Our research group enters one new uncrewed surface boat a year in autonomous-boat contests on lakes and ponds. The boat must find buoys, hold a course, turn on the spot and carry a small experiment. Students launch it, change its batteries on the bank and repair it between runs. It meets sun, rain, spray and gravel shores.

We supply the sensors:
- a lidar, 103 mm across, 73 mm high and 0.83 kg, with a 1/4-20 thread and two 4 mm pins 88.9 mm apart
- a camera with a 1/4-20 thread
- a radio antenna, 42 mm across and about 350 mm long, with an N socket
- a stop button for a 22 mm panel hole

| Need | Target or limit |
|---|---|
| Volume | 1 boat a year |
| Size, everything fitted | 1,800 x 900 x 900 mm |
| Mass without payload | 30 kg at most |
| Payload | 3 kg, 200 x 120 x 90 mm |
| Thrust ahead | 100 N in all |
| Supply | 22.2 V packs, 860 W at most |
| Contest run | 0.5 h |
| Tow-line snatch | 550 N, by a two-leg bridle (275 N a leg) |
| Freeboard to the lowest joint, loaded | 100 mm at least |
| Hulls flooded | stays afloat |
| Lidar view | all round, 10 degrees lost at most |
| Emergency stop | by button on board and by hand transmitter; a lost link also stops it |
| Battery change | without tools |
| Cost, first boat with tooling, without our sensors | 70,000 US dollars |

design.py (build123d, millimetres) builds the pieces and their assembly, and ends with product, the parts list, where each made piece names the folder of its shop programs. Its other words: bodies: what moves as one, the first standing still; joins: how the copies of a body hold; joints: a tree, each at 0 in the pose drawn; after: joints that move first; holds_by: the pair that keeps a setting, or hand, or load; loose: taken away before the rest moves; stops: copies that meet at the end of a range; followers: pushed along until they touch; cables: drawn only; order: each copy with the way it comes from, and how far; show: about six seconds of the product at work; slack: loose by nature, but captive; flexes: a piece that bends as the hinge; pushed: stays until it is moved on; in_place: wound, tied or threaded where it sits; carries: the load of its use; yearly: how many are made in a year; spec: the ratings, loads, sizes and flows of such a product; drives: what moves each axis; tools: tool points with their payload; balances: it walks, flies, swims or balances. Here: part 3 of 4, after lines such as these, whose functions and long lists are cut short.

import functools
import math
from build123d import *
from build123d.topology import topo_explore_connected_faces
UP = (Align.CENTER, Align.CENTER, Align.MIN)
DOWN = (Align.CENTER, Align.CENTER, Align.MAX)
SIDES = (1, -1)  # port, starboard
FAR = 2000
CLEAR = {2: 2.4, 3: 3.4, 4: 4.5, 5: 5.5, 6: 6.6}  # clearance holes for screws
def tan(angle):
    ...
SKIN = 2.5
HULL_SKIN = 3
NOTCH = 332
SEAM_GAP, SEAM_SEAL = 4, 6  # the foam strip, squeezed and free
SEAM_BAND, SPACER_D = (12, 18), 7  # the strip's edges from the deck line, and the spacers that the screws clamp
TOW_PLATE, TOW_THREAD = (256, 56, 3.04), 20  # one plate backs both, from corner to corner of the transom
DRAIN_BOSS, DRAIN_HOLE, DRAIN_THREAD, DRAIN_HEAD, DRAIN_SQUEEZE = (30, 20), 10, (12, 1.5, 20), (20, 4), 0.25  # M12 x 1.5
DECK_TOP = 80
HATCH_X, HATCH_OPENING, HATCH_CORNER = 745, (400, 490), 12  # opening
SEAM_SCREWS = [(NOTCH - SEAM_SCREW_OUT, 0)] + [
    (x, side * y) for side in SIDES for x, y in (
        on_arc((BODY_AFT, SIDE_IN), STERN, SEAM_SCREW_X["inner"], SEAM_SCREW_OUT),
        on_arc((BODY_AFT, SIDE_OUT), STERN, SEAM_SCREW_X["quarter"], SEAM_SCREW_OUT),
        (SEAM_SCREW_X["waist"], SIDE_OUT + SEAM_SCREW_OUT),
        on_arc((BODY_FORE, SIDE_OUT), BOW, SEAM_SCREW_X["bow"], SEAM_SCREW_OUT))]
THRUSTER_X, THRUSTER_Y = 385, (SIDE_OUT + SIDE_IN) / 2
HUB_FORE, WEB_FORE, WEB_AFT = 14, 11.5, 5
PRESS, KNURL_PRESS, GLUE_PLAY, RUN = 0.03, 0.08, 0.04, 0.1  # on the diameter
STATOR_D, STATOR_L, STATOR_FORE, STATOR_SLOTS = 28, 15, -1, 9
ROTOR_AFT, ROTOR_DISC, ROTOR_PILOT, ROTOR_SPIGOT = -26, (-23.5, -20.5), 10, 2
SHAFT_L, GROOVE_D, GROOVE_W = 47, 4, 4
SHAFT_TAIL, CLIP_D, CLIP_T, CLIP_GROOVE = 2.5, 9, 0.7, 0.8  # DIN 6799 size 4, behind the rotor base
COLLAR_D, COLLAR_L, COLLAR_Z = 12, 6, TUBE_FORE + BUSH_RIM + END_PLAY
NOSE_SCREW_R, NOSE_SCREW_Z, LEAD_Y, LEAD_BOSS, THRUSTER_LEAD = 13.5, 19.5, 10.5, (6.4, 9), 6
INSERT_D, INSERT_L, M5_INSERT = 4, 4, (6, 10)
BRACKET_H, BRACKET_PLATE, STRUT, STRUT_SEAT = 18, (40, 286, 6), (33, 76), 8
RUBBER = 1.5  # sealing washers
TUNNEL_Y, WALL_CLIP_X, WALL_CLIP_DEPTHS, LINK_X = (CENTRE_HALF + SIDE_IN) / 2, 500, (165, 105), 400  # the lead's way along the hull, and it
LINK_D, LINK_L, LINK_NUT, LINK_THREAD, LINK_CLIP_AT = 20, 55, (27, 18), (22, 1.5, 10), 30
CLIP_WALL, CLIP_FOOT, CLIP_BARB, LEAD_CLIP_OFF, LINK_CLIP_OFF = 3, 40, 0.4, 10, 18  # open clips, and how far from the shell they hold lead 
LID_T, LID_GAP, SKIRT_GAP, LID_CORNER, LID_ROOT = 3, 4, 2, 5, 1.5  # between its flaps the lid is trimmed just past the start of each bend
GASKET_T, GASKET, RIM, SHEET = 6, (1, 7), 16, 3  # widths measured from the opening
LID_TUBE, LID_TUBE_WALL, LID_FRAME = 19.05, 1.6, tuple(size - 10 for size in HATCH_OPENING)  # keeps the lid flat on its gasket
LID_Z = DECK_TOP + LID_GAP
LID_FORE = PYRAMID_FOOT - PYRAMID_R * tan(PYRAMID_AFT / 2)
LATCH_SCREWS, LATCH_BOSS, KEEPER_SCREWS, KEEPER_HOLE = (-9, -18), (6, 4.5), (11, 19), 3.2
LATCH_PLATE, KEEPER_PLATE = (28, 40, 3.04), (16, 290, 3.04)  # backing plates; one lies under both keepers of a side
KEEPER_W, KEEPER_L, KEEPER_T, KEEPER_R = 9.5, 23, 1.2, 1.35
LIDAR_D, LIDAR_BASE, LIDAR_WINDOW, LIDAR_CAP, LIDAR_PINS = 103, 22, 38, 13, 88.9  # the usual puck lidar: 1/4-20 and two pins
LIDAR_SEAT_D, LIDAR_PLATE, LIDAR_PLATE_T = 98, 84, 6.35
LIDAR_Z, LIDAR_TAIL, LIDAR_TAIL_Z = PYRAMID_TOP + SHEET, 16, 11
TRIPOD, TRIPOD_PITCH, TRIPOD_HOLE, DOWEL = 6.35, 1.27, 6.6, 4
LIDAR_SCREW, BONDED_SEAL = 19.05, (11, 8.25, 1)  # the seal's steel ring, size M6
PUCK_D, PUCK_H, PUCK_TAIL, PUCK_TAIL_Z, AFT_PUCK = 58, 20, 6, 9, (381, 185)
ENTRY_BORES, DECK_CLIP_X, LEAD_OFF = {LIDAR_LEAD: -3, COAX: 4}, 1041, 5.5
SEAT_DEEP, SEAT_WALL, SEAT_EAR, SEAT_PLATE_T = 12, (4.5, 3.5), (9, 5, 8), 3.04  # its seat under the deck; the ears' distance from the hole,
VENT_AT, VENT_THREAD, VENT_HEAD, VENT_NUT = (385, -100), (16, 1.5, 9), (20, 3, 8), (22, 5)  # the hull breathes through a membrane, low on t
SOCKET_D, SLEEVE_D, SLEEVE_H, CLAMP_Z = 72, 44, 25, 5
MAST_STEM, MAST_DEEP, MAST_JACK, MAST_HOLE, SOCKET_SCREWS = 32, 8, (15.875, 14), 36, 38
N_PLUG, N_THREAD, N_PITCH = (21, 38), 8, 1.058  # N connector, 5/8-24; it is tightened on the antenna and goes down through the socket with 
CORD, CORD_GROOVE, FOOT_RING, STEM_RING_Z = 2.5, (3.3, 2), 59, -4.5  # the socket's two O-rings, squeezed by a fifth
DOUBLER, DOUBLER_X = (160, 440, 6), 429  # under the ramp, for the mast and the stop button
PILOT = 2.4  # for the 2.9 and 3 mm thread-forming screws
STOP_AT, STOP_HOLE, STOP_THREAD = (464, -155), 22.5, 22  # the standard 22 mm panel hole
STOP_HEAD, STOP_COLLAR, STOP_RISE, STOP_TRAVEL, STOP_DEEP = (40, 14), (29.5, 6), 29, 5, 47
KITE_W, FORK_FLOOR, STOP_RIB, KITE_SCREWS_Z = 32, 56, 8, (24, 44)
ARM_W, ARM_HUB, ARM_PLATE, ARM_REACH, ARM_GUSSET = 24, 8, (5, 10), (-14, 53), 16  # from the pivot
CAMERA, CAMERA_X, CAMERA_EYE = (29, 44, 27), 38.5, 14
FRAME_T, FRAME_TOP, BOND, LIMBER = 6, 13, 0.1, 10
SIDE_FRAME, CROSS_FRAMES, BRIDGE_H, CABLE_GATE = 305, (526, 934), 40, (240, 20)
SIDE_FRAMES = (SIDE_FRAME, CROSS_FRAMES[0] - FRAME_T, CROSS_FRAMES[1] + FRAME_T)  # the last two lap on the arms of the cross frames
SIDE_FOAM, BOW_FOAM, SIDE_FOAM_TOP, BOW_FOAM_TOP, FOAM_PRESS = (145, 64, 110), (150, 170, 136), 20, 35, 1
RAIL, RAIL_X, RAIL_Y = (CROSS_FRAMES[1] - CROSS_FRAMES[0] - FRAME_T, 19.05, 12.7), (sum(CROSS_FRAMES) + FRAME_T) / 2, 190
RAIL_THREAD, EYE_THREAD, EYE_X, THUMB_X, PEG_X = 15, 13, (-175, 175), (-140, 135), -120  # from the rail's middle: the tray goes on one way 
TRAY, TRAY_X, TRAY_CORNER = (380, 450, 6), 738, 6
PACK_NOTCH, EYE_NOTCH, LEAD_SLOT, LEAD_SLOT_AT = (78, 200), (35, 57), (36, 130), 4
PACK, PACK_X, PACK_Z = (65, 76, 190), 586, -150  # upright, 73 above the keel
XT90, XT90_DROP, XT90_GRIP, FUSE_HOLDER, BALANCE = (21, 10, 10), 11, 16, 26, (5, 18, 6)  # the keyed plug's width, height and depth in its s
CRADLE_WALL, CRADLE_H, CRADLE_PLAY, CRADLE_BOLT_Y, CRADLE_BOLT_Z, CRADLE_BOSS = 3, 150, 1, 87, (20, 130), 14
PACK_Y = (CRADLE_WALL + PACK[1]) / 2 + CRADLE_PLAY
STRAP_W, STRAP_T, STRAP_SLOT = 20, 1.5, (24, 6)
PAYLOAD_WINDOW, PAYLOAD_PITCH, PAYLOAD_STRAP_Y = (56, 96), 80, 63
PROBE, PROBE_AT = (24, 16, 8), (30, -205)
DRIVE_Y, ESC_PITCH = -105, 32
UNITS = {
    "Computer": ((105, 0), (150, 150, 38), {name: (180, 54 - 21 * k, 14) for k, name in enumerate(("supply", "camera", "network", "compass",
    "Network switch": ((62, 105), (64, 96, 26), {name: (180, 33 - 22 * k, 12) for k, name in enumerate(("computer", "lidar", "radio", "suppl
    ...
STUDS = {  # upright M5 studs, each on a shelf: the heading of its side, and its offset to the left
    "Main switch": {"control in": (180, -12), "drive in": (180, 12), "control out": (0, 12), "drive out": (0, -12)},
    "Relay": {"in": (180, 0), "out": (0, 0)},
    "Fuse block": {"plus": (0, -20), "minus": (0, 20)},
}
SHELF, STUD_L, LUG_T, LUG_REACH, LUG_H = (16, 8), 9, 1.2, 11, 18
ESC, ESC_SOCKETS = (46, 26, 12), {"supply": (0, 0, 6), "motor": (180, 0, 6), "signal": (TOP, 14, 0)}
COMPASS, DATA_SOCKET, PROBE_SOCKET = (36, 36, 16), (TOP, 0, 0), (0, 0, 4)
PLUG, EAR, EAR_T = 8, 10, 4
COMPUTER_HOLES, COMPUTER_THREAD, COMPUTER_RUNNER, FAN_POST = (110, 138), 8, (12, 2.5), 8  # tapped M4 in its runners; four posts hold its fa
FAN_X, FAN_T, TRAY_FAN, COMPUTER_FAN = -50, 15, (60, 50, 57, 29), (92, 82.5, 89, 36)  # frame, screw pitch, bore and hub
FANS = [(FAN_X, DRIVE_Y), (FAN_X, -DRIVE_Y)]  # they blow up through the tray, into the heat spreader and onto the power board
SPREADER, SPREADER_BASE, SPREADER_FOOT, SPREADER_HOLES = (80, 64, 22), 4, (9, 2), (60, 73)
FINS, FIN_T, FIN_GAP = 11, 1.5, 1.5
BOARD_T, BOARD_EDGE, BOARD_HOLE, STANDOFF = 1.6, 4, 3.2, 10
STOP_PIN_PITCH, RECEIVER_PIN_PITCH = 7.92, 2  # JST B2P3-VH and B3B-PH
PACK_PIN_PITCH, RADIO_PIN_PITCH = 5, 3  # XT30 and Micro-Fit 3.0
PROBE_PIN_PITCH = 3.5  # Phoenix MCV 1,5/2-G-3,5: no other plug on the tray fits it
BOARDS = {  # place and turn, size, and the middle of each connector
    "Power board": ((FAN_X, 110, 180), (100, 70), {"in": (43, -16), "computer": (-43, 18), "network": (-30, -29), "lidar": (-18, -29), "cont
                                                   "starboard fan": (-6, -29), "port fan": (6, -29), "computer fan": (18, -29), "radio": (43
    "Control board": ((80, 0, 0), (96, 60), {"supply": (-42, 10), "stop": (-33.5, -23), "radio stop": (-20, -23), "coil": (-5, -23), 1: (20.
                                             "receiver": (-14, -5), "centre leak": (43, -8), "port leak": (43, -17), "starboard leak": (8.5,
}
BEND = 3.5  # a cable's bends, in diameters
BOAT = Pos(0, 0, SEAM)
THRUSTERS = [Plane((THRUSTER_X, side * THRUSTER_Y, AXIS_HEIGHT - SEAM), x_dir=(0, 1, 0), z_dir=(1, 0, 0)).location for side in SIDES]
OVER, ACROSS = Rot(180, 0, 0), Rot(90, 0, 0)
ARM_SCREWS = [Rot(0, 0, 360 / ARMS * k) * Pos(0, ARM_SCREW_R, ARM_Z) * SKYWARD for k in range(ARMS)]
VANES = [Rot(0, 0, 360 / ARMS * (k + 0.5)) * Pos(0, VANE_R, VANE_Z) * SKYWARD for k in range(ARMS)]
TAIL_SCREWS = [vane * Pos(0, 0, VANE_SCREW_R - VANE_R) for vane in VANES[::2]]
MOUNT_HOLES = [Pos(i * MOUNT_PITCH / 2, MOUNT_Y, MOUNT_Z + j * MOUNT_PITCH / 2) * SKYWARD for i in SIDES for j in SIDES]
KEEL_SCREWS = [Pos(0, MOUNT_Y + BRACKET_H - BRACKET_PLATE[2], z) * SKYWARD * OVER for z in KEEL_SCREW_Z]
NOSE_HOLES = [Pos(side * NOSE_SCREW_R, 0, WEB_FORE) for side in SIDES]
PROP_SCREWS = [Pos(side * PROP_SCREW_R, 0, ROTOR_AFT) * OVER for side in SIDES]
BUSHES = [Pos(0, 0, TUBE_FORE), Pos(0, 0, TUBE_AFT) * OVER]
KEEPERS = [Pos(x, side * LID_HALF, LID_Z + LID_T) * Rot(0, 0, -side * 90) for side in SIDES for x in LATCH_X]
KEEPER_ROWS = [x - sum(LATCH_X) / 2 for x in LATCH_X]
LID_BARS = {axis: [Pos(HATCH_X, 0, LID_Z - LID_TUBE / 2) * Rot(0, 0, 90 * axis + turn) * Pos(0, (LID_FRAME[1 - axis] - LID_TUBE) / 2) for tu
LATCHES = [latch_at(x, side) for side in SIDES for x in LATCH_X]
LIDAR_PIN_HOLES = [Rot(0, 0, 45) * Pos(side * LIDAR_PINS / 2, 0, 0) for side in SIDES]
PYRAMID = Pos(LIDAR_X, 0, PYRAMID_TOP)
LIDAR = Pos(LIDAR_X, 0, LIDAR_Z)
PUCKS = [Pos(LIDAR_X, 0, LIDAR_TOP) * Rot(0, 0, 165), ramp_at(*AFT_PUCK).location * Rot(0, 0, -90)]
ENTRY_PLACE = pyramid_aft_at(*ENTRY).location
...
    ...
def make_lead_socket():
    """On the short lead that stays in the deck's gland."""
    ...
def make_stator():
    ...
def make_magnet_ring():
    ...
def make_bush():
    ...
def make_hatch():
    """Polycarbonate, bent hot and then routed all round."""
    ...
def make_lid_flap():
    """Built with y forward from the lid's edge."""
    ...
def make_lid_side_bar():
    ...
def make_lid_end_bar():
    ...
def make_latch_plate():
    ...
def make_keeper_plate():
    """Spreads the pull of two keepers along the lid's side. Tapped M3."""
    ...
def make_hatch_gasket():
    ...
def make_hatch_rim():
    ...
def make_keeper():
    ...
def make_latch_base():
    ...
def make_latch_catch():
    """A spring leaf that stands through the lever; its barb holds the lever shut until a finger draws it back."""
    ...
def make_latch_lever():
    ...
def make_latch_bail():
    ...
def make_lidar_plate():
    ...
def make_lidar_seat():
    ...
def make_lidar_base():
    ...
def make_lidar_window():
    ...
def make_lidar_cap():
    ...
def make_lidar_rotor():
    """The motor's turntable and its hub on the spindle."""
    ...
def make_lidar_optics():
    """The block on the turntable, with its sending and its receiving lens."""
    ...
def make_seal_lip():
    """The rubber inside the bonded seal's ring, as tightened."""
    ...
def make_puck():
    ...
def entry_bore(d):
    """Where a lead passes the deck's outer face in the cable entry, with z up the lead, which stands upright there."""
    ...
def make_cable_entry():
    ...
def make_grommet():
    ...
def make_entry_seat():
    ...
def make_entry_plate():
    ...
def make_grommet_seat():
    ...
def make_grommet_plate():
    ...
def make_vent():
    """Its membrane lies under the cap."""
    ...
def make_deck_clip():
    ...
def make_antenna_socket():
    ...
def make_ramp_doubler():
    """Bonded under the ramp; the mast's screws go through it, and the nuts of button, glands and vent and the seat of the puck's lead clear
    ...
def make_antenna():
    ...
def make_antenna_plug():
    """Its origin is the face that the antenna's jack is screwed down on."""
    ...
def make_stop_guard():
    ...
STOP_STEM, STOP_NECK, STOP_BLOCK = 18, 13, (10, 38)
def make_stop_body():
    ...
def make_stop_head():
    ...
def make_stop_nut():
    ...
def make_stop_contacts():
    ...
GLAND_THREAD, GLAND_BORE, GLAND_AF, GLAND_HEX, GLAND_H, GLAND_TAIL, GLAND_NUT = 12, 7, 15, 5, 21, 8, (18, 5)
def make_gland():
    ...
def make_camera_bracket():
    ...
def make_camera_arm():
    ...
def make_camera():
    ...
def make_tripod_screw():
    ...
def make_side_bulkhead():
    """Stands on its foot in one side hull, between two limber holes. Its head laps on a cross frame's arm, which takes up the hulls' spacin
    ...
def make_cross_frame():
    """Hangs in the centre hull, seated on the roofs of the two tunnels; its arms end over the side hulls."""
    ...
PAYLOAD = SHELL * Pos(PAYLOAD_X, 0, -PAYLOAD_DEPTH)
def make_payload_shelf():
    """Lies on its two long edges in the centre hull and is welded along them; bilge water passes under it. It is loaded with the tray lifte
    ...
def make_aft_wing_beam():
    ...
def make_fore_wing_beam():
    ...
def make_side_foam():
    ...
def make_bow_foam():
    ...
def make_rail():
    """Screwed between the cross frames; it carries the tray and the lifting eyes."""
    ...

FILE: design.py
def tray_holes():
    """What the laser cuts, and what is drilled."""
    cut = [(Pos(*fan), TRAY_FAN[2]) for fan in FANS]
    drilled = [(place, CLEAR[4]) for place in THUMB_HOLES + PEG_HOLES + COMPUTER_SCREWS] + [(place, CLEAR[3]) for place in POST_HOLES] + [(place, PILOT) for place in EAR_HOLES + PLATE_HOLES + FAN_HOLES]
    return cut, drilled

def make_tray():
    """Notched aft so that the packs lift out past it, and at its corners for the lifting eyes; leads and fingers reach the computer by its slot."""
    with BuildPart() as tray:
        with BuildSketch() as plan:
            Rectangle(*TRAY[:2])
            with Locations((-TRAY[0] / 2, 0)):
                Rectangle(2 * PACK_NOTCH[0], PACK_NOTCH[1], mode=Mode.SUBTRACT)
            with Locations(*grid(*TRAY[:2])):
                Rectangle(*(2 * size for size in EYE_NOTCH), mode=Mode.SUBTRACT)
            with Locations((LEAD_SLOT_AT, 0)):
                Rectangle(*LEAD_SLOT, mode=Mode.SUBTRACT)
            fillet(plan.vertices(), TRAY_CORNER)
            for place, d in sum(tray_holes(), []):
                with Locations((place.position.X, place.position.Y)):
                    Circle(d / 2, mode=Mode.SUBTRACT)
        extrude(amount=TRAY[2])
        add([place * Pos(0, 0, TRAY[2]) * countersunk(CLEAR[4], HEADS["sunk"][4][0], 1, TRAY[2]) for place in COMPUTER_SCREWS], mode=Mode.SUBTRACT)
    return tray.part


POCKET = [size + 2 * CRADLE_PLAY for size in PACK[:2]]
CRADLE = (POCKET[0] + 2 * CRADLE_WALL, 2 * POCKET[1] + 3 * CRADLE_WALL)


def make_battery_cradle():
    """A pocket for each pack, bolted to the after cross frame clear of the bilge. Its origin is the middle of the floor that they stand on."""
    frame = CRADLE_FEET[0].position.X
    with BuildPart() as cradle:
        with BuildSketch(Plane.XY.offset(-CRADLE_WALL)):
            RectangleRounded(*CRADLE, CRADLE_WALL + 2)
            with Locations(*((frame, side * (CRADLE[1] - CRADLE_WALL) / 2) for side in SIDES)):  # the side walls run on to the frame
                Rectangle(-frame, CRADLE_WALL, align=(Align.MIN, Align.CENTER))
        extrude(amount=CRADLE_WALL + CRADLE_H)
        with Locations(*CRADLE_FEET):
            Cylinder(CRADLE_BOSS / 2, 2 * CRADLE_BOSS, align=DOWN)
            Cylinder(M5_INSERT[0] / 2, M5_INSERT[1] + 2, align=DOWN, mode=Mode.SUBTRACT)
        with Locations((0, 0, CRADLE_H - 10)):  # a loop on each side keeps the strap up while the packs are out
            Box(STRAP_W + 8, CRADLE[1] + 12, 8, align=DOWN)
            with Locations(*((0, side * (CRADLE[1] + 3) / 2) for side in SIDES)):
                Box(STRAP_W + 2, 3, 8, align=DOWN, mode=Mode.SUBTRACT)
        with BuildSketch():
            with GridLocations(0, 2 * PACK_Y, 1, 2):
                RectangleRounded(*POCKET, 2)
        extrude(amount=CRADLE_H, mode=Mode.SUBTRACT)
        chamfer([edge for mouth in cradle.faces().sort_by(Axis.Z)[-1].inner_wires() for edge in mouth.edges()], 1)
        with BuildSketch(Plane.YZ):  # air reaches the packs
            with Locations((0, CRADLE_H / 2)), GridLocations(2 * PACK_Y, 0, 2, 1):
                RectangleRounded(PACK[1] - 26, CRADLE_H - 40, 12)
        extrude(amount=CRADLE[0], both=True, mode=Mode.SUBTRACT)
        with GridLocations(0, 2 * PACK_Y, 1, 2):  # and drips run out
            Cylinder(20, 4 * CRADLE_WALL, mode=Mode.SUBTRACT)
    return cradle.part


def xt90_outline(grip=0):
    """Two corners are cut off, so that it goes in one way only."""
    wide, high = XT90[0] / 2, XT90[1] / 2
    return outline(Plane.XY, [(high, -wide), (high, wide - 3), (high - 3, wide), (3 - high, wide), (-high, wide - 3), (-high, -wide)], -grip / 2)


def make_battery():
    with BuildPart() as pack:
        Box(*PACK, align=UP)
        fillet(pack.edges(), 3)
        extrude(PACK_SOCKET * xt90_outline(), XT90[2], dir=(-1, 0, 0), mode=Mode.SUBTRACT)
        with Locations((PACK[0] / 3, 0, PACK[2])):  # the charger's balance lead
            Box(*BALANCE, align=DOWN, mode=Mode.SUBTRACT)
    return pack.part


def pack_plug(length):
    with BuildPart() as plug:
        extrude(xt90_outline(PRESS), XT90[2], dir=(0, 0, -1))
        with BuildSketch():
            RectangleRounded(XT90[1] + 2, XT90[0] + 2, 2)
        extrude(amount=length)
    return plug.part


def make_drive_plug():
    return pack_plug(XT90_GRIP)


def make_control_plug():
    """With the fuse's holder right behind its pins."""
    with BuildPart() as plug:
        add(pack_plug(XT90_GRIP + FUSE_HOLDER))
        with Locations((-XT90[1], 0, XT90_GRIP + FUSE_HOLDER / 2)):
            Box(XT90[1] + 2, 9, FUSE_HOLDER - 4)
    return plug.part


def strap(corners):
    with BuildPart() as band:
        extrude(outline(Plane.YZ, corners, -STRAP_T), STRAP_W / 2, both=True)
        extrude(outline(Plane.YZ, corners), STRAP_W, both=True, mode=Mode.SUBTRACT)
    return band.part


def make_battery_strap():
    """Round the cradle and over both packs."""
    return strap(both_sides([(CRADLE[1] / 2, -CRADLE_WALL), (CRADLE[1] / 2, CRADLE_H), (PACK_Y + PACK[1] / 2, PACK[2])]))


def make_foam_strap():
    """Draws the bow foam against the forward cross frame."""
    return strap(both_sides([((BOW_FOAM[0] + FRAME_T) / 2, z) for z in (-BOW_FOAM[2], 0)]))


def make_payload_strap():
    """Drawn up round the empty shelf; its spare turns are not drawn"""
    return strap(both_sides([(PAYLOAD_STRAP_Y, z) for z in (0, FRAME_T)]))


def spreader_section():
    """A stock heat-sink extrusion, fins down; the outer two stand on the tray."""
    (_, wide, high), (foot, sole) = SPREADER, SPREADER_FOOT
    half, root, pitch = wide / 2, high - SPREADER_BASE, (wide - FIN_T) / (FINS - 1)
    side = [(half, high), (half, sole), (half + foot, sole), (half + foot, 0), (half - FIN_T, 0), (half - FIN_T, root)]
    fins = [(half - k * pitch - across, z) for k in range(1, FINS - 1) for across, z in ((0, root), (0, FIN_GAP), (FIN_T, FIN_GAP), (FIN_T, root))]
    return side + fins + [(-y, z) for y, z in reversed(side)]


def make_heat_spreader():
    with BuildPart() as sink:
        extrude(outline(Plane.YZ, spreader_section()), SPREADER[0] / 2, both=True)
        with Locations(*grid(*SPREADER_HOLES)):
            Cylinder(CLEAR[3] / 2, SPREADER_FOOT[1], align=UP, mode=Mode.SUBTRACT)
    return sink.part


def bare_board(name):
    with BuildPart() as board:
        with BuildSketch():
            RectangleRounded(*BOARDS[name][1], 3)
            with Locations(*board_holes(name)):
                Circle(BOARD_HOLE / 2, mode=Mode.SUBTRACT)
        extrude(amount=BOARD_T)
    return board.part


def make_power_board():
    return bare_board("Power board")


def make_control_board():
    return bare_board("Control board")


# ======================================================== Bought electrics

def cased(size, sockets, holes=()):
    """A unit's case with its mounting ears, and with a keyed plug at each socket."""
    with BuildPart() as case:
        with BuildSketch():
            RectangleRounded(*size[:2], 2)
        extrude(amount=size[2])
        chamfer(case.edges().group_by(Axis.Z)[-1], 1)
        for hole in holes:
            with BuildSketch():
                with Locations(hole):
                    RectangleRounded(EAR, EAR + 4, 2)
                    Circle(CLEAR[3] / 2, mode=Mode.SUBTRACT)
            extrude(amount=EAR_T)
        for socket in sockets:
            with Locations(socket_on(size, socket)):
                Box(8, 12, PLUG, align=UP)
                with Locations((-4, 0)):
                    Box(2, 4, PLUG - 2, align=UP)
    return case.part


def tray_unit(name):
    _, size, sockets = UNITS[name]
    with BuildPart() as unit:
        add(cased(size, sockets.values(), ear_holes(name)))
        for stud in STUDS.get(name, ()):
            with Locations(stud_on(name, stud)):
                Box(SHELF[0], SHELF[0], SHELF[1], align=DOWN)
                Cylinder(5 / 2, STUD_L, align=UP)
    return unit.part


def make_lug():
    """A ring lug whose barrel stands upright, clear of the nut's spanner."""
    with BuildPart() as lug:
        with BuildSketch():
            SlotCenterPoint((LUG_REACH / 2, 0), (LUG_REACH, 0), 10)
            Circle(5.3 / 2, mode=Mode.SUBTRACT)
        extrude(amount=LUG_T)
        with Locations((LUG_REACH, 0)):
            Cylinder(3.5, LUG_H, align=UP)
    return lug.part


def make_computer():
    length, width, height = UNITS["Computer"][1]
    with BuildPart() as computer:
        add(tray_unit("Computer"))
        with Locations((0, 0, height)), GridLocations(0, 10, 1, 14):  # cooling fins
            Box(length, 6, 10, align=DOWN, mode=Mode.SUBTRACT)
        Box(length, width - 2 * COMPUTER_RUNNER[0], COMPUTER_RUNNER[1], align=UP, mode=Mode.SUBTRACT)  # it stands on two runners
        with Locations(*grid(*COMPUTER_HOLES)):
            Cylinder(4 / 2, COMPUTER_THREAD, align=UP, mode=Mode.SUBTRACT)
        with Locations((0, 0, height + FAN_POST)), Locations(*FAN_POSTS):
            Cylinder(3.5, FAN_POST + 10, align=DOWN)
            Cylinder(3 / 2, COMPUTER_THREAD, align=DOWN, mode=Mode.SUBTRACT)
    return computer.part


def make_main_switch():
    with BuildPart() as switch:
        add(tray_unit("Main switch"))
        with BuildSketch(Plane.XY.offset(UNITS["Main switch"][1][2])):
            Circle(19)
        extrude(amount=3)
        with BuildSketch(Plane.XY.offset(UNITS["Main switch"][1][2])):
            SlotOverall(36, 9)
        extrude(amount=13)
    return switch.part


def make_fuse_block():
    with BuildPart() as block:
        add(tray_unit("Fuse block"))
        with Locations((0, 0, UNITS["Fuse block"][1][2])), GridLocations(0, ESC_PITCH, 1, 2):  # two blade fuses
            Box(19, 5, 12, align=UP)
        with Locations((-10, 0, UNITS["Fuse block"][1][2])):  # and a small one for the sense line
            Box(11, 4, 9, align=UP)
    return block.part


def make_fan_frame(size, pitch, bore, hub):
    with BuildPart() as frame:
        with BuildSketch():
            RectangleRounded(size, size, 3)
            Circle(bore / 2, mode=Mode.SUBTRACT)
            with Locations(*grid(pitch, pitch)):
                Circle(3.5 / 2, mode=Mode.SUBTRACT)
        extrude(amount=FAN_T)
        with BuildSketch():
            Circle(hub / 2)
            with PolarLocations((hub + bore) / 4, 3, -90):
                Rectangle((bore - hub) / 2 + 1.5, 3.8)
        extrude(amount=2)
    return frame.part


def make_fan_rotor(bore, hub):
    with BuildPart() as rotor:
        with Locations((0, 0, FAN_T / 2 + 1)):
            Cylinder(hub / 2, FAN_T - 2.8)
            with PolarLocations((hub + bore) / 4 - 1.3, 7):
                Box((bore - hub) / 2 + 0.5, 13, 0.8, rotation=(40, 0, 0))
    return rotor.part


# ======================================================== Standard parts

HEADS = {"button": {3: (5.7, 1.65, 2), 4: (7.6, 2.2, 2.5), 5: (9.5, 2.75, 3), 6: (10.5, 3.3, 4), TRIPOD: (11.1, 3.35, 4)}, "cap": {3: (5.5, 3, 2.5)}, "sunk": {3: (6.7, 1.86, 2), 4: (8.96, 2.48, 2.5), 5: (11.2, 3.1, 3)}}  # across, high, key


def make_screw(kind, d, length):
    """ISO 7380 (button), ISO 4762 (cap) or ISO 10642 (sunk)."""
    across, high, key = HEADS[kind][d]
    r, tip = across / 2, [(0, -length), (0.38 * d, -length), (d / 2, 0.12 * d - length)]
    head = {"button": [(d / 2, 0), (r, 0), (r, 0.15 * high), (0.8 * r, 0.65 * high), (0.45 * r, high), (0, high)],
            "cap": [(d / 2, 0), (r, 0), (r, high, 0.3), (0, high)], "sunk": [(d / 2, d / 2 - r), (r, 0), (0, 0)]}[kind]
    with BuildPart() as screw:
        revolve(outline(Plane.XZ, tip + head), Axis.Z)
        with BuildSketch(Plane.XY.offset(head[-1][1])):
            RegularPolygon(key / 2, 6, major_radius=False)
        extrude(amount=-0.6 * high, mode=Mode.SUBTRACT)
    return screw.part


def make_tapping_screw(length, d=2.9):
    with BuildPart() as screw:
        revolve(outline(Plane.XZ, [(0, -length), (0.3, -length), (d / 2, 0.8 * d - length), (d / 2, 0), (2.75, 0), (2.75, 2.4, 1), (0, 2.4)]), Axis.Z)
        with Locations((0, 0, 2.4)), PolarLocations(0, 2, angular_range=180):
            Box(3, 0.7, 1.4, align=DOWN, mode=Mode.SUBTRACT)
    return screw.part


def make_set_screw(d, length):
    with BuildPart() as screw:
        Cylinder(d / 2, length, align=DOWN)
        chamfer(screw.edges().group_by(Axis.Z)[0], 0.12 * d)
        with BuildSketch():
            RegularPolygon(d / 4, 6, major_radius=False)
        extrude(amount=-d / 2, mode=Mode.SUBTRACT)
    return screw.part


def make_hexagon(af, high, bore):
    with BuildPart() as hexagon:
        with BuildSketch():
            RegularPolygon(af / 2, 6, major_radius=False)
            Circle(bore / 2, mode=Mode.SUBTRACT)
        extrude(amount=high)
    return hexagon.part


def make_lock_nut(d, af, hexagon, high):
    with BuildPart() as nut:
        add(make_hexagon(af, hexagon, d))
        Cylinder(af / 2 - 0.3, high, align=UP)
        Cylinder(d / 2, high, align=UP, mode=Mode.SUBTRACT)
    return nut.part


def make_wing_nut():
    with BuildPart() as nut:
        Cone(4, 3.2, 5.2, align=UP)
        extrude(outline(Plane.XZ, both_sides([(3.4, 1.6), (10.6, 7.6, 1.5), (7.6, 11, 1.5), (2.8, 5)])), 0.8, both=True)
        Cylinder(4 / 2, FAR, mode=Mode.SUBTRACT)
    return nut.part


def make_ring(outer, bore, high, align=UP):
    """A washer, a spacer or an insert."""
    with BuildPart() as ring:
        Cylinder(outer / 2, high, align=align)
        Cylinder(bore / 2, high, align=align, mode=Mode.SUBTRACT)
    return ring.part


def make_dowel(d, length):
    with BuildPart() as pin:
        Cylinder(d / 2, length, align=UP)
        chamfer(pin.edges().filter_by(GeomType.CIRCLE), 0.4)
    return pin.part


def make_o_ring(bore):
    with BuildPart() as ring:
        Torus((bore + CORD) / 2, CORD / 2)
    return ring.part


def make_e_clip():
    with BuildPart() as clip:
        add(make_ring(CLIP_D, GROOVE_D, CLIP_T))
        Box(CLIP_D, 3.3, CLIP_D, align=(Align.MIN, Align.CENTER, Align.CENTER), mode=Mode.SUBTRACT)
    return clip.part


def make_eye_bolt(length):
    with BuildPart() as bolt:
        revolve(outline(Plane.XZ, [(0, -length), (2.4, -length), (3, 0.6 - length), (3, 0), (10, 0), (10, 2.7), (2.2, 6), (0, 6)]), Axis.Z)
        with Locations(Pos(0, 0, 18.2) * ACROSS):
            Torus(14, 3.8)
    return bolt.part


def make_thumb_screw():
    with BuildPart() as screw:
        revolve(outline(Plane.XZ, [(0, -16), (1.6, -16), (2, -15.6), (2, 0), (4, 0), (4, 6), (8, 6), (8, 9.5), (0, 9.5)]), Axis.Z)
        with Locations((0, 0, 6)), PolarLocations(8, 24):
            Box(0.6, 0.6, 3.5, rotation=(0, 0, 45), align=UP, mode=Mode.SUBTRACT)
    return screw.part


# ======================================================== The boat

SEAM_PLACES = [Pos(x, y, 0) for x, y in SEAM_SCREWS]
LID = Pos(0, 0, LID_Z)
UNDER_SKIN = Pos(0, 0, -SKIN) * OVER
SET_SCREW = Pos(GROOVE_D / 2 + 4, 0, COLLAR_Z + COLLAR_L / 2) * Rot(0, 90, 0)
WASHER_T, THIN_WASHER_T, M5_WASHER_T, M6_WASHER_T = 0.8, 0.5, 1, 1.6
UNDER_SHELL = Pos(0, 0, -HULL_SKIN) * OVER
DRAIN_PLUGS = [place * Pos(0, 0, DRAIN_BOSS[1] + RUBBER - DRAIN_SQUEEZE) for place in DRAINS]
SEAT_PLATE = SEAT_FOOT * Pos(0, 0, -SEAT_PLATE_T)
CRADLE_BOLTS = [CRADLE_PLACE * foot * Pos(0, 0, FRAME_T) for foot in CRADLE_FEET]
ANTENNA_PLUG = MAST * Pos(0, 0, -MAST_DEEP - MAST_JACK[1])
UNDER_LIDAR = PYRAMID * Pos(0, 0, -LIDAR_PLATE_T) * UNDER_SKIN

# Foam strips, rubber cones and O-rings are drawn at their free size, in the gap that squeezes them.
if __name__ == "__main__":
    keel_pad, side_bulkhead, cross_frame, side_foam, rail = make_keel_pad(), make_side_bulkhead(), make_cross_frame(), make_side_foam(), make_rail()
    nozzle, stator_base, nose_cone, tail_cone, bracket = make_nozzle(), make_stator_base(), make_nose_cone(), make_tail_cone(), make_thruster_bracket()
    stator, magnet_ring, rotor_base, shaft, collar, bush = make_stator(), make_magnet_ring(), make_rotor_base(), make_shaft(), make_collar(), make_bush()
    latch_base, latch_catch, latch_lever, latch_bail, keeper = make_latch_base(), make_latch_catch(), make_latch_lever(), make_latch_bail(), make_keeper()
    battery, puck, small_grommet, gland, fan_frame, fan_rotor = make_battery(), make_puck(), make_grommet(), make_gland(), make_fan_frame(*TRAY_FAN), make_fan_rotor(*TRAY_FAN[2:])
    controller, lug, bearing_tube = cased(ESC, ESC_SOCKETS.values()), make_lug(), make_bearing_tube()
    insert, washer, standoff, gland_nut = make_ring(INSERT_D, 3, INSERT_L, DOWN), make_ring(9, 4.3, WASHER_T), make_hexagon(5.5, STANDOFF, 3), make_hexagon(*GLAND_NUT, GLAND_THREAD)
    m5_insert, m5_washer, m5_nut, button_m5x16 = make_ring(M5_INSERT[0], 5, M5_INSERT[1], DOWN), make_ring(10, 5.3, M5_WASHER_T), make_hexagon(8, 4.7, 5), make_screw("button", 5, 16)
    m6_washer, large_washer, m6_nut, button_m6x20 = make_ring(12, 6.4, M6_WASHER_T), make_ring(18, 6.4, M6_WASHER_T), make_lock_nut(6, 10, 5.2, 7), make_screw("button", 6, 20)
    cap_m3x12, button_m3x6, button_m3x8, button_m3x10 = make_screw("cap", 3, 12), make_screw("button", 3, 6), make_screw("button", 3, 8), make_screw("button", 3, 10)
    seam_screw, sunk_3x12, sunk_m5x16, set_screw = make_screw("button", 4, 25), make_screw("sunk", 3, 12), make_screw("sunk", 5, 16), make_set_screw(3, 4)
    sunk_m3x8, sunk_m4x12, button_m3x20 = make_screw("sunk", 3, 8), make_screw("sunk", 4, 12), make_screw("button", 3, 20)
    tapping_9, tapping_13, tapping_16, tapping_22 = (make_tapping_screw(length) for length in (9.5, 13, 16, 22))
    latch_plate, keeper_plate, side_bar, end_bar = make_latch_plate(), make_keeper_plate(), make_lid_side_bar(), make_lid_end_bar()
    small_washer, wave_washer, spacer = make_ring(7, 3.2, THIN_WASHER_T), make_ring(9, 4.3, THIN_WASHER_T), make_ring(SPACER_D, 4.2, SEAM_GAP)
    dowel, e_clip, lead_clip, rubber_washer = make_dowel(DOWEL, 16), make_e_clip(), make_lead_clip(), make_ring(20, 6, RUBBER)
    wing_nut, eye_bolt, tow_eye, thumb_screw = make_wing_nut(), make_eye_bolt(EYE_THREAD), make_eye_bolt(TOW_THREAD), make_thumb_screw()
    drain_boss, drain_seal, drain_plug, probe = make_drain_boss(), make_ring(DRAIN_HEAD[0], DRAIN_THREAD[0], RUBBER, DOWN), make_drain_plug(), cased(PROBE, [PROBE_SOCKET], ears(PROBE))
    connector_clip, lead_plug, lead_socket, payload_strap = make_connector_clip(), make_lead_plug(), make_lead_socket(), make_payload_strap()
    grommet_seat, grommet_plate = make_grommet_seat(), make_grommet_plate()
    assembly = Compound(children=[
        BOAT * SHELL * make_lower_shell(),  # Lower shell-1
        *[BOAT * pad * keel_pad for pad in KEEL_PADS],  # Keel pad
        *[BOAT * pad * hole * m5_insert for pad in KEEL_PADS for hole in PAD_HOLES],  # Keel insert
        *[BOAT * place * drain_boss for place in DRAINS],  # Drain boss
        *[BOAT * place * drain_seal for place in DRAIN_PLUGS],  # Drain seal
        *[BOAT * place * drain_plug for place in DRAIN_PLUGS],  # Drain plug
        *[BOAT * place * side_bulkhead for place in BULKHEADS],  # Side bulkhead
        *[BOAT * place * cross_frame for place in FRAMES],  # Cross frame
        *[BOAT * SHELL * Pos(x + FRAME_T / 2, side * THRUSTER_Y, -SIDE_FOAM_TOP) * side_foam for x in SIDE_FRAMES for side in SIDES],  # Side foam
        BOAT * SHELL * Pos(CROSS_FRAMES[1] + FRAME_T + BOW_FOAM[0] / 2, 0, -BOW_FOAM_TOP) * make_bow_foam(),  # Bow foam-1
        BOAT * SHELL * Pos(CROSS_FRAMES[1] + (FRAME_T + BOW_FOAM[0]) / 2, 0, -BOW_FOAM_TOP) * Rot(0, 0, 90) * make_foam_strap(),  # Foam strap-1
        BOAT * PAYLOAD * make_payload_shelf(),  # Payload shelf-1
        *[BOAT * PAYLOAD * Pos(end * PAYLOAD_PITCH / 2, 0) * payload_strap for end in SIDES],  # Payload strap
        *[BOAT * place * rail for place in RAILS],  # Rail
        *[BOAT * place * m6_washer for place in RAIL_ENDS],  # Rail washer
        *[BOAT * place * Pos(0, 0, M6_WASHER_T) * button_m6x20 for place in RAIL_ENDS],  # Rail screw
        *[BOAT * place * Pos(PEG_X, 0, RAIL[2] / 2) * dowel for place in RAILS],  # Tray pin
        *[BOAT * place * Pos(x, 0, RAIL[2]) * Rot(0, 0, 90) * eye_bolt for place in RAILS for x in EYE_X],  # Lifting eye
        BOAT * CRADLE_PLACE * make_battery_cradle(),  # Battery cradle-1
        *[BOAT * CRADLE_PLACE * foot * m5_insert for foot in CRADLE_FEET],  # Cradle insert
        *[BOAT * place * m5_washer for place in CRADLE_BOLTS],  # Cradle washer
        *[BOAT * place * Pos(0, 0, M5_WASHER_T) * button_m5x16 for place in CRADLE_BOLTS],  # Cradle screw
        *[BOAT * place * battery for place in PACKS],  # Battery
        BOAT * CRADLE_PLACE * make_battery_strap(),  # Battery strap-1
        BOAT * PACKS[0] * PACK_SOCKET * make_control_plug(),  # Control plug-1
        BOAT * PACKS[1] * PACK_SOCKET * make_drive_plug(),  # Drive plug-1
        *[BOAT * place * probe for place in PROBES],  # Leak probe
        *[BOAT * place * ear * Pos(0, 0, EAR_T) * tapping_9 for place in PROBES for ear in ears(PROBE)],  # Probe screw
        BOAT * BEAMS["aft"] * make_aft_wing_beam(),  # Aft wing beam-1
        BOAT * BEAMS["fore"] * make_fore_wing_beam(),  # Fore wing beam-1
        BOAT * COMPASS_PLACE * cased(COMPASS, [DATA_SOCKET], ears(COMPASS)),  # Compass-1
        *[BOAT * COMPASS_PLACE * ear * Pos(0, 0, EAR_T) * tapping_9 for ear in ears(COMPASS)],  # Compass screw
        *[BOAT * SHELL * place * rubber_washer for place in TOW_EYES],  # Tow seal
        *[BOAT * SHELL * place * Pos(0, 0, RUBBER) * tow_eye for place in TOW_EYES],  # Tow eye
        BOAT * SHELL * TOW_MIDDLE * UNDER_SHELL * make_tow_plate(),  # Tow plate-1
        *[BOAT * SHELL * place * UNDER_SHELL * Pos(0, 0, TOW_PLATE[2]) * large_washer for place in TOW_EYES],  # Tow washer
        *[BOAT * SHELL * place * UNDER_SHELL * Pos(0, 0, TOW_PLATE[2] + M6_WASHER_T) * m6_nut for place in TOW_EYES],  # Tow nut

        *[BOAT * place * stator_base for place in THRUSTERS],  # Stator base
        *[BOAT * place * hole * insert for place in THRUSTERS for hole in NOSE_HOLES],  # Nose insert
        *[BOAT * place * bearing_tube for place in THRUSTERS],  # Bearing tube
        *[BOAT * place * seat * bush for place in THRUSTERS for seat in BUSHES],  # Bush
        *[BOAT * place * stator for place in THRUSTERS],  # Stator
        *[BOAT * place * rotor_base for place in THRUSTERS],  # Rotor base
        *[BOAT * place * shaft for place in THRUSTERS],  # Shaft
        *[BOAT * place * Pos(0, 0, ROTOR_AFT - CLIP_T) * e_clip for place in THRUSTERS],  # Shaft clip
        *[BOAT * place * magnet_ring for place in THRUSTERS],  # Magnet ring
        *[BOAT * place * Pos(0, 0, COLLAR_Z) * collar for place in THRUSTERS],  # Collar
        *[BOAT * place * SET_SCREW * set_screw for place in THRUSTERS],  # Set screw
        BOAT * THRUSTERS[0] * make_port_propeller(),  # Port propeller-1
        BOAT * THRUSTERS[1] * make_starboard_propeller(),  # Starboard propeller-1
        *[BOAT * place * hole * button_m3x6 for place in THRUSTERS for hole in PROP_SCREWS],  # Propeller screw
        *[BOAT * place * nose_cone for place in THRUSTERS],  # Nose cone
        *[BOAT * place * hole * Pos(0, 0, NOSE_SCREW_Z - WEB_FORE) * cap_m3x12 for place in THRUSTERS for hole in NOSE_HOLES],  # Nose screw
        *[BOAT * place * nozzle for place in THRUSTERS],  # Nozzle
        *[BOAT * place * hole * insert for place in THRUSTERS for hole in MOUNT_HOLES],  # Foot insert
        *[BOAT * place * hole * sunk_3x12 for place in THRUSTERS for hole in ARM_SCREWS],  # Arm screw
        *[BOAT * place * tail_cone for place in THRUSTERS],  # Tail cone
        *[BOAT * place * vane * insert for place in THRUSTERS for vane in VANES[::2]],  # Tail insert
        *[BOAT * place * hole * sunk_m3x8 for place in THRUSTERS for hole in TAIL_SCREWS],  # Tail screw
        *[BOAT * place * bracket for place in THRUSTERS],  # Thruster bracket
        *[BOAT * place * hole * Pos(0, 0, STRUT_SEAT) * cap_m3x12 for place in THRUSTERS for hole in MOUNT_HOLES],  # Foot screw
        *[BOAT * place * hole * sunk_m5x16 for place in THRUSTERS for hole in KEEL_SCREWS],  # Keel screw
        *[BOAT * place * ON_EDGE * lead_clip for side in SIDES for place in LEAD_CLIPS[side]],  # Lead clip
        *[BOAT * place * ON_EDGE * connector_clip for place in LINK_CLIPS],  # Connector clip
        *[BOAT * place * lead_plug for place in LINKS],  # Lead plug
        *[BOAT * place * lead_socket for place in LINKS],  # Lead socket

        BOAT * TRAY_TOP * Pos(0, 0, -TRAY[2]) * make_tray(),  # Tray-1
        BOAT * TRAY_TOP * on_tray("Computer") * make_computer(),  # Computer-1

        *[BOAT * TRAY_TOP * hole * sunk_m4x12 for hole in COMPUTER_SCREWS],  # Computer screw
        BOAT * TRAY_TOP * COMPUTER_FAN_PLACE * make_fan_frame(*COMPUTER_FAN),  # Computer fan frame-1
        BOAT * TRAY_TOP * COMPUTER_FAN_PLACE * make_fan_rotor(*COMPUTER_FAN[2:]),  # Computer fan rotor-1
        *[BOAT * TRAY_TOP * COMPUTER_FAN_PLACE * post * Pos(0, 0, FAN_T) * button_m3x20 for post in FAN_POSTS],  # Computer fan screw
        BOAT * TRAY_TOP * on_tray("Network switch") * tray_unit("Network switch"),  # Network switch-1
        BOAT * TRAY_TOP * on_tray("Lidar interface") * tray_unit("Lidar interface"),  # Lidar interface-1
        BOAT * TRAY_TOP * on_tray("Radio") * tray_unit("Radio"),  # Radio-1
        BOAT * TRAY_TOP * on_tray("Inertial unit") * tray_unit("Inertial unit"),  # Inertial unit-1
        BOAT * TRAY_TOP * on_tray("Receiver") * tray_unit("Receiver"),  # Receiver-1
        BOAT * TRAY_TOP * on_tray("Radio stop") * tray_unit("Radio stop"),  # Radio stop-1
        BOAT * TRAY_TOP * on_tray("Main switch") * make_main_switch(),  # Main switch-1
        BOAT * TRAY_TOP * on_tray("Relay") * tray_unit("Relay"),  # Relay-1
        BOAT * TRAY_TOP * on_tray("Fuse block") * make_fuse_block(),  # Fuse block-1
        *[BOAT * TRAY_TOP * hole * Pos(0, 0, EAR_T) * tapping_9 for hole in EAR_HOLES],  # Unit screw
        *[BOAT * place * lug for place in LUGS.values()],  # Cable lug
        *[BOAT * place * Pos(0, 0, LUG_T) * m5_nut for place in LUGS.values()],  # Stud nut
        BOAT * TRAY_TOP * Pos(*FANS[0]) * make_heat_spreader(),  # Heat spreader-1
        *[BOAT * TRAY_TOP * hole * Pos(0, 0, SPREADER_FOOT[1]) * tapping_9 for hole in PLATE_HOLES],  # Spreader screw
        *[BOAT * place * controller for place in ESCS],  # Speed controller
        *[BOAT * TRAY_TOP * fan * fan_frame for fan in FAN_PLACES],  # Fan frame
        *[BOAT * TRAY_TOP * fan * fan_rotor for fan in FAN_PLACES],  # Fan rotor
        *[BOAT * TRAY_TOP * hole * Pos(0, 0, FAN_T) * tapping_22 for hole in FAN_HOLES],  # Fan screw
        *[BOAT * TRAY_TOP * hole * standoff for hole in POST_HOLES],  # Standoff
        *[BOAT * TRAY_TOP * hole * UNDER_TRAY * button_m3x10 for hole in POST_HOLES],  # Standoff screw
        BOAT * board_at("Power board") * make_power_board(),  # Power board-1
        BOAT * board_at("Control board") * make_control_board(),  # Control board-1
        *[BOAT * TRAY_TOP * hole * Pos(0, 0, STANDOFF + BOARD_T) * button_m3x6 for hole in POST_HOLES],  # Board screw
        *[BOAT * TRAY_TOP * hole * thumb_screw for hole in THUMB_HOLES],  # Thumb screw

        BOAT * Pos(0, 0, -(SEAM_GAP + SEAM_SEAL) / 2) * make_seam_seal(),  # Seam seal-1
        *[BOAT * place * SHELL * spacer for place in SEAM_PLACES],  # Seam spacer
        BOAT * make_deck(),  # Deck-1
        *[BOAT * place * SHELL * UNDER_SHELL * seam_screw for place in SEAM_PLACES],  # Seam screw
        *[BOAT * place * Pos(0, 0, SKIN) * washer for place in SEAM_PLACES],  # Seam washer
        *[BOAT * place * Pos(0, 0, SKIN + WASHER_T) * wave_washer for place in SEAM_PLACES],  # Spring washer
        *[BOAT * place * Pos(0, 0, SKIN + WASHER_T + THIN_WASHER_T) * wing_nut for place in SEAM_PLACES],  # Wing nut
        BOAT * Pos(0, 0, DECK_TOP - SKIN - SHEET) * make_hatch_rim(),  # Hatch rim-1
        BOAT * Pos(0, 0, DECK_TOP + (LID_GAP - GASKET_T) / 2) * make_hatch_gasket(),  # Hatch gasket-1
        BOAT * LID * make_hatch(),  # Hatch-1
        BOAT * LID * Pos(LID_FORE, 0, LID_T) * Rot(0, 0, -90) * make_lid_flap(),  # Lid flap-1
        *[BOAT * place * side_bar for place in LID_BARS[0]],  # Lid side bar
        *[BOAT * place * end_bar for place in LID_BARS[1]],  # Lid end bar
        *[BOAT * place * Pos(0, -side * KEEPER_ROWS[0], -LID_T - KEEPER_PLATE[2]) * keeper_plate for place, side in zip(KEEPERS[::2], SIDES)],  # Keeper plate
        *[BOAT * place * keeper for place in KEEPERS],  # Keeper
        *[BOAT * place * Pos(x, 0, KEEPER_T) * small_washer for place in KEEPERS for x in KEEPER_SCREWS],  # Keeper washer
        *[BOAT * place * Pos(x, 0, KEEPER_T + THIN_WASHER_T) * button_m3x8 for place in KEEPERS for x in KEEPER_SCREWS],  # Keeper screw
        *[BOAT * place * Pos(0, 0, -SKIN - LATCH_PLATE[2]) * latch_plate for place in LATCHES],  # Latch plate
        *[BOAT * place * latch_base for place in LATCHES],  # Latch base
        *[BOAT * place * latch_catch for place in LATCHES],  # Latch catch
        *[BOAT * place * latch_lever for place in LATCHES],  # Latch lever
        *[BOAT * place * latch_bail for place in LATCHES],  # Latch bail
        *[BOAT * place * Pos(x, 0, -LATCH_PLATE[2]) * UNDER_SKIN * button_m3x10 for place in LATCHES for x in LATCH_SCREWS],  # Latch screw

        BOAT * PYRAMID * Pos(0, 0, -SKIN - LIDAR_PLATE_T) * make_lidar_plate(),  # Lidar plate-1
        *[BOAT * PYRAMID * pin * Pos(0, 0, -SKIN - LIDAR_PLATE_T) * dowel for pin in LIDAR_PIN_HOLES],  # Lidar pin
        BOAT * PYRAMID * make_lidar_seat(),  # Lidar seat-1
        BOAT * LIDAR * make_lidar_base(),  # Lidar base-1
        BOAT * LIDAR * make_lidar_rotor(),  # Lidar rotor-1
        BOAT * LIDAR * make_lidar_optics(),  # Lidar optics-1
        BOAT * LIDAR * make_lidar_window(),  # Lidar window-1
        BOAT * LIDAR * make_lidar_cap(),  # Lidar cap-1
        BOAT * UNDER_LIDAR * make_ring(*BONDED_SEAL),  # Lidar seal ring-1
        BOAT * UNDER_LIDAR * make_seal_lip(),  # Lidar seal lip-1
        BOAT * UNDER_LIDAR * Pos(0, 0, BONDED_SEAL[2]) * make_screw("button", TRIPOD, LIDAR_SCREW),  # Lidar screw-1
        *[BOAT * place * puck for place in PUCKS],  # Satellite antenna
        BOAT * ENTRY_PLACE * make_cable_entry(),  # Cable entry-1
        BOAT * DECK_CLIP * make_deck_clip(),  # Deck clip-1
        *[BOAT * place * small_grommet for place in GROMMETS],  # Grommet
        BOAT * ENTRY_PLACE * SEAT_FOOT * make_entry_seat(),  # Entry seat-1
        BOAT * ENTRY_PLACE * SEAT_PLATE * make_entry_plate(),  # Entry plate-1
        *[BOAT * place * SEAT_FOOT * grommet_seat for place in GROMMETS],  # Grommet seat
        *[BOAT * place * SEAT_PLATE * grommet_plate for place in GROMMETS],  # Grommet plate
        *[BOAT * place * SEAT_PLATE * screw * OVER * tapping_9 for place, hole in LEAD_SEALS for screw in seat_screws(hole)],  # Seat screw
        BOAT * VENT * make_vent(),  # Vent-1
        BOAT * VENT * UNDER_SKIN * make_hexagon(*VENT_NUT, VENT_THREAD[0]),  # Vent nut-1
        *[BOAT * place * gland for place in GLANDS],  # Gland
        *[BOAT * place * UNDER_SKIN * gland_nut for place in GLANDS],  # Gland nut

        BOAT * DOUBLER_PLACE * make_ramp_doubler(),  # Ramp doubler-1
        BOAT * MAST_SEAT * Pos(0, 0, CORD_GROOVE[1] / 2) * make_o_ring(FOOT_RING),  # Foot ring-1
        BOAT * MAST * Pos(0, 0, STEM_RING_Z - (CORD_GROOVE[0] - CORD) / 2) * make_o_ring(MAST_STEM),  # Stem ring-1
        BOAT * MAST * make_antenna_socket(),  # Antenna socket-1
        *[BOAT * MAST_SEAT * hole * Pos(0, 0, -DOUBLER[2]) * UNDER_SKIN * tapping_16 for hole in SOCKET_HOLES],  # Socket screw
        BOAT * MAST * CLAMP * insert,  # Clamp insert-1
        BOAT * MAST * make_antenna(),  # Antenna-1
        BOAT * ANTENNA_PLUG * make_antenna_plug(),  # Antenna plug-1
        BOAT * MAST * CLAMP * Pos(0, 0, 8 - (SLEEVE_D - MAST_STEM) / 2) * button_m3x8,  # Clamp screw-1
        BOAT * GUARD * make_stop_guard(),  # Stop guard-1
        BOAT * STOP * make_stop_body(),  # Stop body-1
        BOAT * STOP * make_stop_head(),  # Stop head-1
        BOAT * STOP * make_stop_nut(),  # Stop nut-1
        BOAT * STOP * make_stop_contacts(),  # Stop contacts-1

        BOAT * PIVOT * make_camera_bracket(),  # Camera bracket-1
        *[BOAT * hole * UNDER_SKIN * tapping_13 for hole in KITE_HOLES],  # Bracket screw
        BOAT * PIVOT * make_camera_arm(),  # Camera arm-1
        BOAT * PIVOT * ACROSS * Pos(0, 0, KITE_W / 2) * make_screw("button", 4, 40),  # Pivot screw-1
        BOAT * PIVOT * ACROSS * OVER * Pos(0, 0, KITE_W / 2) * washer,  # Pivot washer-1
        BOAT * PIVOT * ACROSS * OVER * Pos(0, 0, KITE_W / 2 + WASHER_T) * make_lock_nut(4, 7, 3.2, 5),  # Pivot nut-1
        BOAT * CAMERA_PLACE * make_camera(),  # Camera-1
        BOAT * PIVOT * Pos(CAMERA_X, 0, ARM_PLATE[0]) * OVER * make_tripod_screw(),  # Tripod screw-1
    ])


# ======================================================== Cables

def numbers(vector, digits=3):
    return [round(value, digits) + 0.0 for value in vector]


def spot(place, out=0):
    """The point so far along a place's z."""
    return (place * Pos(0, 0, out)).position


def world(point):
    return numbers(Vector(point) + BOAT.position)


def way(place, local=(0, 0, 1)):
    return numbers((place * Pos(*local)).position - place.position, 5)


def lead(d, finish, *corners, bend=BEND, first="hull"):
    """A cable in straight runs between corners, bent there to `bend` diameters or as widely as the runs allow."""
    corners = [Vector(corner) for corner in corners]
    runs = [b - a for a, b in zip(corners, corners[1:])]
    room = [run.length * (0.95 if k in (0, len(runs) - 1) else 0.49) for k, run in enumerate(runs)]
    points = [(corners[0], runs[0])]
    for k, (corner, before, after) in enumerate(zip(corners[1:], runs, runs[1:])):
        reach = min(bend * d * tan(before.get_angle(after) / 2), room[k], room[k + 1])
        points += [(corner - before.normalized() * reach, before), (corner + after.normalized() * reach, after)]
    points.append((corners[-1], runs[-1]))
    return {"d": d, "finish": finish, "through": [["hull" if k else first, world(point), numbers(run.normalized(), 4)] for k, (point, run) in enumerate(points)]}


def plug(name, socket):
    """Where a cable leaves a unit, a lug or a board; y runs along the row of pins."""
    if name in BOARDS:
        x, y = BOARDS[name][2][socket]
        return board_at(name) * Pos(x, y, BOARD_T) * Rot(0, 0, 0 if abs(x) > BOARDS[name][1][0] / 2 - 10 else -90)
    if (name, socket) in LUGS:
        return LUGS[name, socket] * Pos(LUG_REACH, 0, LUG_H)
    return TRAY_TOP * on_tray(name) * socket_on(UNITS[name][1], UNITS[name][2][socket]) * Pos(0, 0, PLUG)


def controller_plug(side, socket):
    return ESCS[SIDES.index(side)] * socket_on(ESC, ESC_SOCKETS[socket]) * Pos(0, 0, PLUG)


def rise(place, d, level):
    """From a plug up to the level at which a cable crosses the tray."""
    out = [] if way(place)[2] > 0.9 else [spot(place, BEND * d + 1)]
    foot = (out or [spot(place)])[0]
    return [spot(place), *out, Vector(foot.X, foot.Y, level)]


def hop(d, finish, start, end, level):
    return lead(d, finish, *rise(start, d, level), *reversed(rise(end, d, level)))


def loom(d, finishes, start, end, level, pitch=2.5):
    """One core from each pin of a plug to the same pin of another."""
    pins = [k - (len(finishes) - 1) / 2 for k in range(len(finishes))]
    return [hop(d, finish, start * Pos(0, pin * pitch, 0), end * Pos(0, pin * pitch, 0), level + pin * d) for pin, finish in zip(pins, finishes)]


def over_the_tray(start_x, y, end, d, level):
    """In under the lid's frame from the bow, or from the stern and past the packs, then over the tray and down to a plug."""
    inside = HATCH_X + LID_FRAME[0] / 2 - LID_TUBE - 8 if start_x > HATCH_X else PACK_X + PACK[0] / 2 + 10
    return [(start_x, y, UNDER_FRAME), (inside, y, UNDER_FRAME), *reversed(rise(end, d, level))]


def arch(d, finish, start, end):
    """Between two plugs that face each other, with slack to draw them."""
    return lead(d, finish, spot(start), spot(start, 3 * d), (spot(start) + spot(end)) / 2 + Vector(0, 0, 5 * d), spot(end, 3 * d), spot(end))


def fan_lead(fan, size, heading, y, pin, finish, end):
    """Under the tray to its slot, and up through it at y."""
    start = TRAY_TOP * fan * socket_on((size, size), (heading, 2.5 * pin, FAN_T / 2))
    slot = Vector(TRAY_X + LEAD_SLOT_AT - LEAD_SLOT[0] / 2 + 6 + 2.5 * pin, y, spot(start).Z)
    return lead(1.4, finish, spot(start), spot(start, 12), slot, (slot.X, slot.Y, LOW + 4 + 1.4 * pin), *reversed(rise(end * Pos(0, 2.5 * pin), 1.4, LOW + 4 + 1.4 * pin)))


def stop_lead(end):
    terminal = STOP * Pos(0, end * (STOP_BLOCK[1] / 2 - 5), 2 - STOP_DEEP)
    y = STOP_AT[1] + 5 + 2 * end
    return lead(2, RED, spot(terminal), spot(terminal, -11), (AFT_OF_FRAME, y, spot(terminal, -11).Z), *over_the_tray(AFT_OF_FRAME, y, plug("Control board", "stop") * Pos(0, end * STOP_PIN_PITCH / 2), 2, HIGH + 4))


def probe_lead(probe, name, pin, finish):
    """Up the after frame, beside the cradle; in a side hull inboard of the foam, and over the tunnel."""
    start, end = probe * socket_on(PROBE, PROBE_SOCKET) * Pos(0, 2.5 * pin, PLUG), plug("Control board", name) * Pos(0, PROBE_PIN_PITCH * pin)
    x, side = CROSS_FRAMES[0] + FRAME_T + 8 + 2 * pin, math.copysign(1, probe.position.Y)
    if probe is PROBES[0]:
        y = PACK_NOTCH[1] / 2 + 4 + 2 * pin
        up = [(x, y - 15, PACK_Z - 15), (x, y, PACK_Z + 20)]
    else:
        y = side * (PACK_NOTCH[1] / 2 + 16 + 2 * pin)
        up = [(x, side * (THRUSTER_Y - SIDE_FOAM[1] / 2 - 6), z) for z in (PACK_Z, BRIDGE_H / 2)] + [(x, y, BRIDGE_H / 2)]
    return lead(1.4, finish, spot(start), spot(start, 8), *up, *over_the_tray(x, y, end, 1.4, HIGH + 4))


def thruster_lead(side):
    """Out of the nose cone and up the hull's wall in two open clips, to its plug under the tunnel's roof."""
    thruster, link, (low, high) = THRUSTERS[SIDES.index(side)], LINKS[SIDES.index(side)], LEAD_CLIPS[side]
    pod = [(thruster * Pos(0, y, z)).position for y, z in ((LEAD_Y, STATOR_FORE + LEAD_BOSS[1]), (LEAD_Y, 21), (46, 44))]
    clipped = [spot(clip * Pos(along, 0), LEAD_CLIP_OFF) for clip, along in ((low, -82), (high, 40))]
    return lead(THRUSTER_LEAD, BLACK, *pod, *clipped, spot(link, WALL_CLIP_X - LINK_X), spot(link, LINK_L), bend=4)


def deck_lead(side):
    """From its socket aft, up through the stern notch, in by a gland and on to the speed controller."""
    link, gland, end = LINKS[SIDES.index(side)], GLANDS[SIDES.index(side)], controller_plug(side, "motor")
    y = gland.position.Y
    return lead(THRUSTER_LEAD, BLACK, spot(link, -LINK_L), spot(link, NOTCH - 28 - LINK_X), (NOTCH - 50, y, -22),
                (NOTCH - 30, y, 24), (NOTCH - 6, y, 53), (NOTCH + 22, y, 64), spot(gland, GLAND_H + 14), spot(gland, -27), spot(end, 145), spot(end), bend=4)


def drip_loop(entry, end):
    """Down from the cable entry to a low point over the bow foam, and up again to a plug that faces forward."""
    x, y, z = spot(end)
    return [(spot(entry).X, spot(entry).Y, DRIP), (FORE_OF_FRAME, y, DRIP), (FORE_OF_FRAME, y, z), (x, y, z)]


RED, BLACK, GREY, BLUE, THIN = "red rubber", "black rubber", "grey rubber", "blue rubber", "#2b3440 rubber"
SUPPLY, SIGNAL, THREE_CORES = (RED, BLACK), (GREY, BLACK), (RED, BLACK, GREY)
LOW, DRIVE, HIGH, DRIP = 62, 66, 72, -24  # levels of the supply looms, the drive's cables, the data leads and the drip loops
UNDER_FRAME, AFT_OF_FRAME, FORE_OF_FRAME = LID_Z - LID_TUBE - 8, CROSS_FRAMES[0] - 12, CROSS_FRAMES[1] + 30
POWER_IN = [plug("Power board", "in") * Pos(0, pole * PACK_PIN_PITCH / 2, 0) for pole in SIDES]
CONTROL_POLES, DRIVE_POLES = ([pack * PACK_SOCKET * Pos(0, pole * 5.5, length) for pole in SIDES] for pack, length in zip(PACKS, (XT90_GRIP + FUSE_HOLDER, XT90_GRIP)))
MODULE_USB = plug("Control board", "usb") * Pos(0, 0, 5) * Rot(0, 90, 0)
COAX_OUT = ANTENNA_PLUG * Pos(0, 0, N_THREAD - N_PLUG[1]) * OVER
COMPASS_OUT = COMPASS_PLACE * socket_on(COMPASS, DATA_SOCKET) * Pos(0, 0, PLUG)
PUCK_LEADS = [place * Pos(PUCK_D / 2 + PUCK_TAIL, 0, PUCK_TAIL_Z) * Rot(0, 90, 0) for place in PUCKS]
LIDAR_OUT = LIDAR * Pos(-LIDAR_D / 2 - LIDAR_TAIL, 0, LIDAR_TAIL_Z) * Rot(0, -90, 0)
CAMERA_OUT = CAMERA_PLACE * socket_on(CAMERA, (180, 0, CAMERA_EYE))
ENTRIES = {d: ENTRY_PLACE * entry_bore(d) for d in ENTRY_BORES}

# Drive rail, 22.2 V and 35 A at most, from Battery-2 and its 60 A protection board: keyed plug, main switch (100 A), stop relay (120 A), fuse block (2 x 30 A),
#   a 30 A speed controller for each thruster (limited to 16 V, 22 A peak), and a three-core lead to its stator by way of a 30 A connector. The thrusters have no brake and no encoder.
#   A 1 A way of the fuse block takes the rail's voltage to the control board, which scales the 16 V limit to it, warns ashore at 21.6 V and halves the thrust at 21 V, with a tenth of the charge left to come home on.
# Control rail, 22.2 V and 3 A, from Battery-1: keyed plug with a 7.5 A fuse, main switch, then the power board with its own 5 A fuse. From there:
#   22.2 V, 0.3 A to the radio; 12 V, 2.8 A to the computer and what it feeds by USB; 12 V, 1.6 A to lidar interface, network switch, control board and three fans.
# 5 V, 0.1 A from the control board to receiver and radio stop; 5 V by USB from the computer to camera, compass and inertial unit, which feeds both satellite antennas.
# Stop: the relay's coil hangs on 12 V through the button's NC contact, the radio stop's run contact, the relay's own holding contact and the control board's transistor.
#   The radio stop has its own two channels of the receiver and opens on the transmitter's stop or a lost link, whatever the controller does.
#   After any stop the relay stays out until the transmitter closes the radio stop's reset contact. The controller reads the coil, and sends neutral while it is off.
# The control board gives each speed controller its pulses, reads the three hulls' leak probes and both packs' voltages, and is told by the computer over USB.
# Each thruster's lead parts at its connector and pulls out of its clips; the short lead from there to the speed controller stays in the deck's gland.
# So a thruster or the deck comes off with nothing cut. The sensors' leads keep their plugs, which pass the deck's holes once the rubber cones are out.
# The lidar takes supply and data through its interface; interface, computer and radio meet at the network switch.
# To change a pack, its plug is drawn, the strap is opened and the pack is lifted out through the hatch; no cable crosses above the packs.
CABLES = [
    hop(5, RED, DRIVE_POLES[1], plug("Main switch", "drive in"), DRIVE),
    hop(5, BLACK, DRIVE_POLES[0], plug("Fuse block", "minus"), DRIVE + 12),
    hop(5, RED, plug("Main switch", "drive out"), plug("Relay", "in"), DRIVE),
    hop(5, RED, plug("Relay", "out"), plug("Fuse block", "plus"), DRIVE),
    *[arch(4, finish, plug("Fuse block", side) * Pos(0, pole * 3), controller_plug(side, "supply") * Pos(0, -pole * 3)) for side in SIDES for pole, finish in zip(SIDES, SUPPLY)],
